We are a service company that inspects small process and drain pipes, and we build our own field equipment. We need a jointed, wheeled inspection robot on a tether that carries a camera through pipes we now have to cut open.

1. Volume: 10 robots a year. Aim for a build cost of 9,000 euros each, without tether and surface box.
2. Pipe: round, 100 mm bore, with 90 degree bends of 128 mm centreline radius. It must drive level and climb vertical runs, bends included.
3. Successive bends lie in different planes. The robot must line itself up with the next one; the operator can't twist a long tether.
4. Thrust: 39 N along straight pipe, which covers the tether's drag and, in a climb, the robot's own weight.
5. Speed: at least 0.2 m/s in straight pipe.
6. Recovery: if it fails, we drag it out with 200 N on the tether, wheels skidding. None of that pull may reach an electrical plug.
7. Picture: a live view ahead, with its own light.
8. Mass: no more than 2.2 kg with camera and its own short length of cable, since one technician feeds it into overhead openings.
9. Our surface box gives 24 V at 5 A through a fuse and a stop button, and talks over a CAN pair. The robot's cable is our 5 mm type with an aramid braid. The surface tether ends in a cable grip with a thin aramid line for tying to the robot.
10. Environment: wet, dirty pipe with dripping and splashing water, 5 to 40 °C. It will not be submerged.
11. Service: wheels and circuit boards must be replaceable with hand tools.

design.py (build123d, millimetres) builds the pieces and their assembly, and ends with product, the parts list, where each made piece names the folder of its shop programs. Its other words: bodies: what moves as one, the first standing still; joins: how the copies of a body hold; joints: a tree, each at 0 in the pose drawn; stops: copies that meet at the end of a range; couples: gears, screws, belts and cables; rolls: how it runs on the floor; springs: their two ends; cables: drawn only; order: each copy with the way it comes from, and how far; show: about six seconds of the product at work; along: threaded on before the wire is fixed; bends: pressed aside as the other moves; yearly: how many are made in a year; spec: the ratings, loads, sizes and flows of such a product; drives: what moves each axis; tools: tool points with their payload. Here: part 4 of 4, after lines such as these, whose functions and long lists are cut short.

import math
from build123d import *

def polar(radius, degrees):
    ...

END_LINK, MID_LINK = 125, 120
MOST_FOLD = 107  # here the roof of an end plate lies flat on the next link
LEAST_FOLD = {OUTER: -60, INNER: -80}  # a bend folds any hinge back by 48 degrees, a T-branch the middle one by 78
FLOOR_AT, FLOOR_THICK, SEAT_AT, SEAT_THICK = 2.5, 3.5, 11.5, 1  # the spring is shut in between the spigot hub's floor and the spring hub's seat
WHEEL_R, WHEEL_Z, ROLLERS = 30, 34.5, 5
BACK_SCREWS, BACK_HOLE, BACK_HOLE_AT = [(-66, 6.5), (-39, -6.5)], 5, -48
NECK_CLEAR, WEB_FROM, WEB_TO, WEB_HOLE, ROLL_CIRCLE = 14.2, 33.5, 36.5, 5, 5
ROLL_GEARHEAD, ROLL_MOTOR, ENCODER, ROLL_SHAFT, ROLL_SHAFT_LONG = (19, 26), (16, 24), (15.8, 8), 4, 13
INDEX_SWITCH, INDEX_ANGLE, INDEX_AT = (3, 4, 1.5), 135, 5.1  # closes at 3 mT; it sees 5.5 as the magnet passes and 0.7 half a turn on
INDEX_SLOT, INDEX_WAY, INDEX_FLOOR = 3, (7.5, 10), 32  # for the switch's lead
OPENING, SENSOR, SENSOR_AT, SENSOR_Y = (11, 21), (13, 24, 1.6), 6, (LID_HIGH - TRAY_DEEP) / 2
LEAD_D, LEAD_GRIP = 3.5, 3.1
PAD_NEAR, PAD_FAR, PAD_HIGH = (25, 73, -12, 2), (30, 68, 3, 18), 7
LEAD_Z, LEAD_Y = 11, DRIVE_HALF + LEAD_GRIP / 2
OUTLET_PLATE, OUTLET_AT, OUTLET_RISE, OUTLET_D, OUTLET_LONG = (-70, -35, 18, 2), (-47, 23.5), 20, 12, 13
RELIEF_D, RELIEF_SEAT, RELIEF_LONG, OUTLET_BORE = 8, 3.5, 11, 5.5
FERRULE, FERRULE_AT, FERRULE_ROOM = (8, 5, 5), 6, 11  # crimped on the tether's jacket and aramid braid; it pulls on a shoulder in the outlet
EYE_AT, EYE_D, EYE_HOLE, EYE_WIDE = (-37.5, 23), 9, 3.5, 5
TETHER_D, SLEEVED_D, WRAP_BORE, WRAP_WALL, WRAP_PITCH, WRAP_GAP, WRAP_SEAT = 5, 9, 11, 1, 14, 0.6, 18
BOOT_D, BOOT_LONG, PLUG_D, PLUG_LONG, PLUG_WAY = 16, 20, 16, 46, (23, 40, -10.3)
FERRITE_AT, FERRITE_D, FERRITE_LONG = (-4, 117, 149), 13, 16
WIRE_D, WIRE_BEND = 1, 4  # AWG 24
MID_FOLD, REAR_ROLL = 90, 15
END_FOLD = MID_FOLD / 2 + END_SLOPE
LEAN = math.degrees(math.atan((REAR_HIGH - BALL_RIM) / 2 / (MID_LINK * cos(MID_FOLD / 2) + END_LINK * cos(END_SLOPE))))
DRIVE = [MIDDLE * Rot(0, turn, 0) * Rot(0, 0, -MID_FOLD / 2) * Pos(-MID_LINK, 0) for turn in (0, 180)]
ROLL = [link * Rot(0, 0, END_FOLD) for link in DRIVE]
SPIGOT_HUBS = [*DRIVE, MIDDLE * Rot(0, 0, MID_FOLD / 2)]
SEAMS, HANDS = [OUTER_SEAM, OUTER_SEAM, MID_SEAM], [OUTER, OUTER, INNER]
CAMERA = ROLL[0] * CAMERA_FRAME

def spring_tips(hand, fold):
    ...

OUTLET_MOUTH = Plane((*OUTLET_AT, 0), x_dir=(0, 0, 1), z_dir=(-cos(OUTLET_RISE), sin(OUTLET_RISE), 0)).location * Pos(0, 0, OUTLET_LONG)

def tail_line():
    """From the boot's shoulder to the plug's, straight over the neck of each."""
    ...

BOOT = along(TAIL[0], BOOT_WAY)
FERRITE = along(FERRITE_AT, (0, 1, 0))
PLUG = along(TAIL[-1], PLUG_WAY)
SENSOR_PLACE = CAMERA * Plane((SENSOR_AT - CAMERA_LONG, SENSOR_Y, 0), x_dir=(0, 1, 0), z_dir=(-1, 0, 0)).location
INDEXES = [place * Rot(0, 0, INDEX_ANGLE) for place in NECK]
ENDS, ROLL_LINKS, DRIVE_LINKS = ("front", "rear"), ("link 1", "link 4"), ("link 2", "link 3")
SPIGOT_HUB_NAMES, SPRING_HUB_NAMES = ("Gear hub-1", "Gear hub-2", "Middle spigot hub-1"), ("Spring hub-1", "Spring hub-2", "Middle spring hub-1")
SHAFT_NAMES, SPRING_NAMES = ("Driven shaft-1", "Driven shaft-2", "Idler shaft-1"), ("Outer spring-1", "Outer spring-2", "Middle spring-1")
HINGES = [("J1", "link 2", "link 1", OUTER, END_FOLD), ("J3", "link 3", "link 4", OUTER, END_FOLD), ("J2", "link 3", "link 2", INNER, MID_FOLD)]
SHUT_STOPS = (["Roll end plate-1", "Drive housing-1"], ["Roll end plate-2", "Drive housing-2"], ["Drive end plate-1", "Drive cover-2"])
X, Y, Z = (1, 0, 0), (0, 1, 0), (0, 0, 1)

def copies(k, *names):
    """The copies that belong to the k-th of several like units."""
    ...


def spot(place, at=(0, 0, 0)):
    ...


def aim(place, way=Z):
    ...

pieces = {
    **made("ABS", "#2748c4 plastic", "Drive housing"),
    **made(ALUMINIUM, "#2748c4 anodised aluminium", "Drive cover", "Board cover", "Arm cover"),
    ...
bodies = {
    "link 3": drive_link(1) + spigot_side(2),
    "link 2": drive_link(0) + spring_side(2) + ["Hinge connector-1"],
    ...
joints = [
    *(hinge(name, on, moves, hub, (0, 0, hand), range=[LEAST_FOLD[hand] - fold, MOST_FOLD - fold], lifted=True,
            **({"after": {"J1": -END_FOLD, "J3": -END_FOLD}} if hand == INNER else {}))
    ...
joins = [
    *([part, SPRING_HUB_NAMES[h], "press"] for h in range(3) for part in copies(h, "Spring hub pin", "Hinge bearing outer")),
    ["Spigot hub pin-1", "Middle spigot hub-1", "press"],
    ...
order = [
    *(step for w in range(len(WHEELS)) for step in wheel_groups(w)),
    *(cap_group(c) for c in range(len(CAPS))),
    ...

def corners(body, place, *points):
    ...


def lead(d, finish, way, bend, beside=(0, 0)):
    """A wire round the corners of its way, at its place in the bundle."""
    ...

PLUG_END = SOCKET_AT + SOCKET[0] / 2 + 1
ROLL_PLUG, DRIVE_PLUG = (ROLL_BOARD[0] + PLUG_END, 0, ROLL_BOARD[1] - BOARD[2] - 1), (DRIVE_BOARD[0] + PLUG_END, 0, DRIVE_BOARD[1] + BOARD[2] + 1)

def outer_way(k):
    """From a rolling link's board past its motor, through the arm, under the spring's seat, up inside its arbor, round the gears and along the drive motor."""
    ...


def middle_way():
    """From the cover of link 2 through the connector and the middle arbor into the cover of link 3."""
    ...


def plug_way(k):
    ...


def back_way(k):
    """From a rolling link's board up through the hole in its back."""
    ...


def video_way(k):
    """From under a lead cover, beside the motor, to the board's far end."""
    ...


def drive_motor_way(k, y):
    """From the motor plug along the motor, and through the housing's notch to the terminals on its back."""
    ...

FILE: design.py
def roll_motor_way(k, y, end):
    x, _, z = ROLL_PLUG
    x -= 2 * PLUG_END
    return corners(ROLL_LINKS[k], ROLL[k], (x, y / 3, z), (x - 4.5, y / 3, z), (x - 4.5, y, 9.5), (end, y, 9.5), (end, y, math.sqrt((ROLL_MOTOR[0] / 2) ** 2 - y * y)))


def index_way(k):
    """From the Hall switch along the gearhead to the motor plug."""
    x, _, z = ROLL_PLUG
    x -= 2 * PLUG_END
    level, out = WEB_FROM - INDEX_SWITCH[2] / 2, INDEX_WAY[1] + INDEX_SLOT / 6
    return (corners(ROLL_LINKS[k], INDEXES[k], (INDEX_AT + INDEX_SWITCH[0] / 2, 0, level), (out, 0, level), (out, 0, END_LINK + x - 3.5))
            + corners(ROLL_LINKS[k], ROLL[k], (x - 3.5, 4.5, z), (x, 4.5, z)))


def through(body, place, at, way):
    return [body, spot(place, at), aim(place, way)]


def bow(k, *marks):
    """The camera lead's bow over an outer hinge, into the lead cover; a mark is a point and a direction."""
    return [through(DRIVE_LINKS[k], DRIVE[k], at, way) for at, way in (*marks, *(((PAD_FAR[0] + x, LEAD_Y, LEAD_Z), X) for x in (-1, 8)))]


def ferrite_ends():
    return [through("link 4", FERRITE, (0, 0, way * FERRITE_LONG / 2), (0, 0, -1)) for way in (1, -1)]


def tail_run():
    line = tail_line()
    return [["link 4", list(line @ (k / 12)), list(line % (k / 12))] for k in range(13)]


def bundle(radius, turn):
    return [(colour, polar(radius, turn + 90 * n)) for n, colour in enumerate(("red", "black", "yellow", "green"))]


BUS, CLOSE_BUS = bundle(0.9, 45), bundle(0.72, 15)  # the wider one has room for the coax in its middle
BUS_WAYS = [outer_way(0), outer_way(1), plug_way(0) + middle_way() + plug_way(1)[::-1],
            back_way(1) + corners("link 4", ROLL[1], (BACK_HOLE_AT, OUTLET_AT[1], 0), (BACK_HOLE_AT - 5, OUTLET_AT[1] + 2, 0))]
# Rails: 24 V, 5 A from the surface box, whose fuse and latching stop button cut it and so stop all drives; it comes by the tail plug and the tether
#   and runs along the robot on the red and black wires, with the CAN pair on yellow and green. Each board has a 2 A fuse, a 26 V surge clamp,
#   a 60 V step-down to 3.3 V, and a resonator that times its CAN node.
# Drive motors (1.3 A rated): the H-bridge of the board in the same link, on two wires from its motor plug; a strap in that plug raises the bridge's limit to 1.8 A.
# Roll motors (0.3 A rated): likewise, without the strap, so the bridge limits them to 0.3 A. Their encoders take 3.3 V, clock and data by a flat cable.
# Index switches (3.3 V): three wires to the motor plug. After a loss of power each stem turns to its index, and the encoder counts on from there.
# Camera and lamps (24 V, 0.05 A): two wires from the bus plug of link 1; the video lead bows over J1 and J3 and crosses J2 inside, as a thin coax.
# There is no brake, no drive encoder and no fan: the 231:1 gearheads hold the robot, and the tether's paid-out length tells how far it has gone.
cables = [
    *(lead(WIRE_D, f"{colour} plastic", way, WIRE_BEND, beside) for way, wires in zip(BUS_WAYS, (CLOSE_BUS, CLOSE_BUS, BUS, BUS)) for colour, beside in wires),
    *(lead(WIRE_D, f"{colour} plastic", drive_motor_way(k, y), 3.5) for k in range(2) for colour, y in (("red", 8), ("black", -8))),
    *(lead(0.9, f"{colour} plastic", roll_motor_way(k, y, -42), 2.8) for k in range(2) for colour, y in (("red", 7), ("black", -7))),
    *(lead(0.9, "grey plastic", roll_motor_way(k, 6, -34), 2.8) for k in range(2)),
    *(lead(0.5, f"{colour} plastic", index_way(k), 2.2, polar(0.3, 120 * n)) for k in range(2) for n, colour in enumerate(("red", "black", "white"))),
    *(lead(WIRE_D, f"{colour} plastic", back_way(0) + corners("link 1", ROLL[0], (BACK_HOLE_AT, 28, 0)) + corners("link 1", SENSOR_PLACE, (-3, 0, -12), (-3, 0, -SENSOR[2])), WIRE_BEND, beside)
      for colour, beside in BUS[:2]),
    lead(0.8, "grey plastic", video_way(0) + middle_way() + video_way(1)[::-1], WIRE_BEND),
    {"d": LEAD_D, "finish": "black rubber", "through": [through("link 1", SENSOR_PLACE, (2, 0, -SENSOR[2]), (0, 0, -1)), through("link 1", CAMERA, (-4, 0, 0), X),
                                                        through("link 1", CAMERA, (1, 0, 0), X), *bow(0, ((-25, 16, 0), (0.55, 0.85, 0)), ((-5, 31, 0), (1, 0.2, 0.15)))]},
    {"d": LEAD_D, "finish": "black rubber", "through": [*(through("link 4", BOOT, (2.6, 0, z), (0, 0, -1)) for z in (0, -BOOT_LONG / 2)),
                                                        *ferrite_ends(), *bow(1, ((-18, 20.5, 4), (1, 0.6, 0)), ((7, 28, 7), (1, 0, 0.2)))]},
    {"d": FERRITE_D, "finish": "black plastic", "through": ferrite_ends()},
    {"d": TETHER_D, "finish": "black rubber", "through": [*(through("link 4", ROLL[1] * OUTLET_MOUTH, (0, 0, z), Z) for z in (-FERRULE_AT - FERRULE[2], RELIEF_LONG)),
                                                          *(through("link 4", BOOT, (-1.8, 0, z), Z) for z in (-BOOT_LONG / 2, 0))]},
    {"d": SLEEVED_D, "finish": "black rubber", "through": [through("link 4", BOOT, (0, 0, 0), Z), *tail_run(), through("link 4", PLUG, (0, 0, 6), Z)]},
]

LEVEL, RUN = MID_FOLD / 2 - LEAN, 250


def run(far):
    turn = math.degrees(far / WHEEL_R)
    return {"roll": far, "front wheels": turn, "rear wheels": -turn, "hemisphere 3": -turn, "hemisphere 4": turn}


product = {
    "name": "In-pipe inspection robot",
    "yearly": 10,
    "pieces": pieces,
    "bodies": bodies,
    "joins": joins,
    "joints": joints,
    "stops": [{"joint": name, "at": end - fold, "between": pair} for h, (name, _, _, hand, fold) in enumerate(HINGES)
              for end, pair in ((LEAST_FOLD[hand], [SPRING_HUB_NAMES[h], SPIGOT_HUB_NAMES[h]]), (MOST_FOLD, SHUT_STOPS[h]))],
    "bends": [pair for k in range(2) for pair in (copies(k, "Outer buffer", "Drive housing"), *([pad, *copies(1 - k, "Drive cover")] for pad in copies(k, "Middle buffer")))],
    "springs": [{"copy": SPRING_NAMES[h], **{side: [body, spot(SPIGOT_HUBS[h] * Pos(0, 0, SEAMS[h] + FLOOR_AT), tip)]
                                             for side, body, tip in zip(("from", "to"), (on, moves), spring_tips(hand, fold))}}
                for h, (_, on, moves, hand, fold) in enumerate(HINGES)],
    "couples": [{"follows": f"{end} pinion", "drive": f"{end} wheels", "ratio": -1, "between": copies(k, "Motor gear", "Shaft gear")} for k, end in enumerate(ENDS)],
    # 15.4 and 5 mNm through 231:1 at 74%; 18000 and 10400 rpm
    "drives": [*({"joint": f"{end} wheels", "by": copies(k, "Drive motor", "Drive output"), "rated": 2.6, "peak": 3.5, "speed": 467} for k, end in enumerate(ENDS)),
               *({"joint": f"{end} roll", "by": copies(k, "Roll motor", "Roll output"), "rated": 0.65, "peak": 0.85, "speed": 270} for k, end in enumerate(ENDS))],
    "tools": [{"on": "Camera tray-1", "at": spot(SENSOR_PLACE, (0, 0, 5)), "payload_kg": 0.05}],
    "rolls": {"along": [0, -1, 0], "wheels": [*([f"hemisphere {n + 1}", f"Ball tread-{n + 1}"] for n in (0, 1)),
                                              ["middle wheels", *(f"Roller-{n + 1}" for n in range(4 * ROLLERS, 6 * ROLLERS))]]},
    "cables": cables,
    "order": order,
    "show": [{"move": {"J2": 1 - LEVEL, "J1": -2 - END_FOLD, "rear roll": -REAR_ROLL}, "seconds": 1.2},
             {"move": run(RUN), "seconds": 1.8},
             {"move": {"front roll": 360, "rear roll": -360 - REAR_ROLL}, "seconds": 1.5},
             {"move": {"J3": -END_FOLD, **run(0)}, "seconds": 1.5},
             {"move": {"J1": 0, "J2": 0, "J3": 0}, "seconds": 1}],
    "spec": {"grams": 1700, "volts": 24, "loads": [{"on": "Tail outlet-1", "newtons": 39, "way": aim(ROLL[1], (-1, 0, 0))},
                                                   {"on": "Tail outlet-1", "newtons": 200, "way": aim(ROLL[1] * OUTLET_MOUTH), "at": spot(ROLL[1], EYE_AT)}]},
}
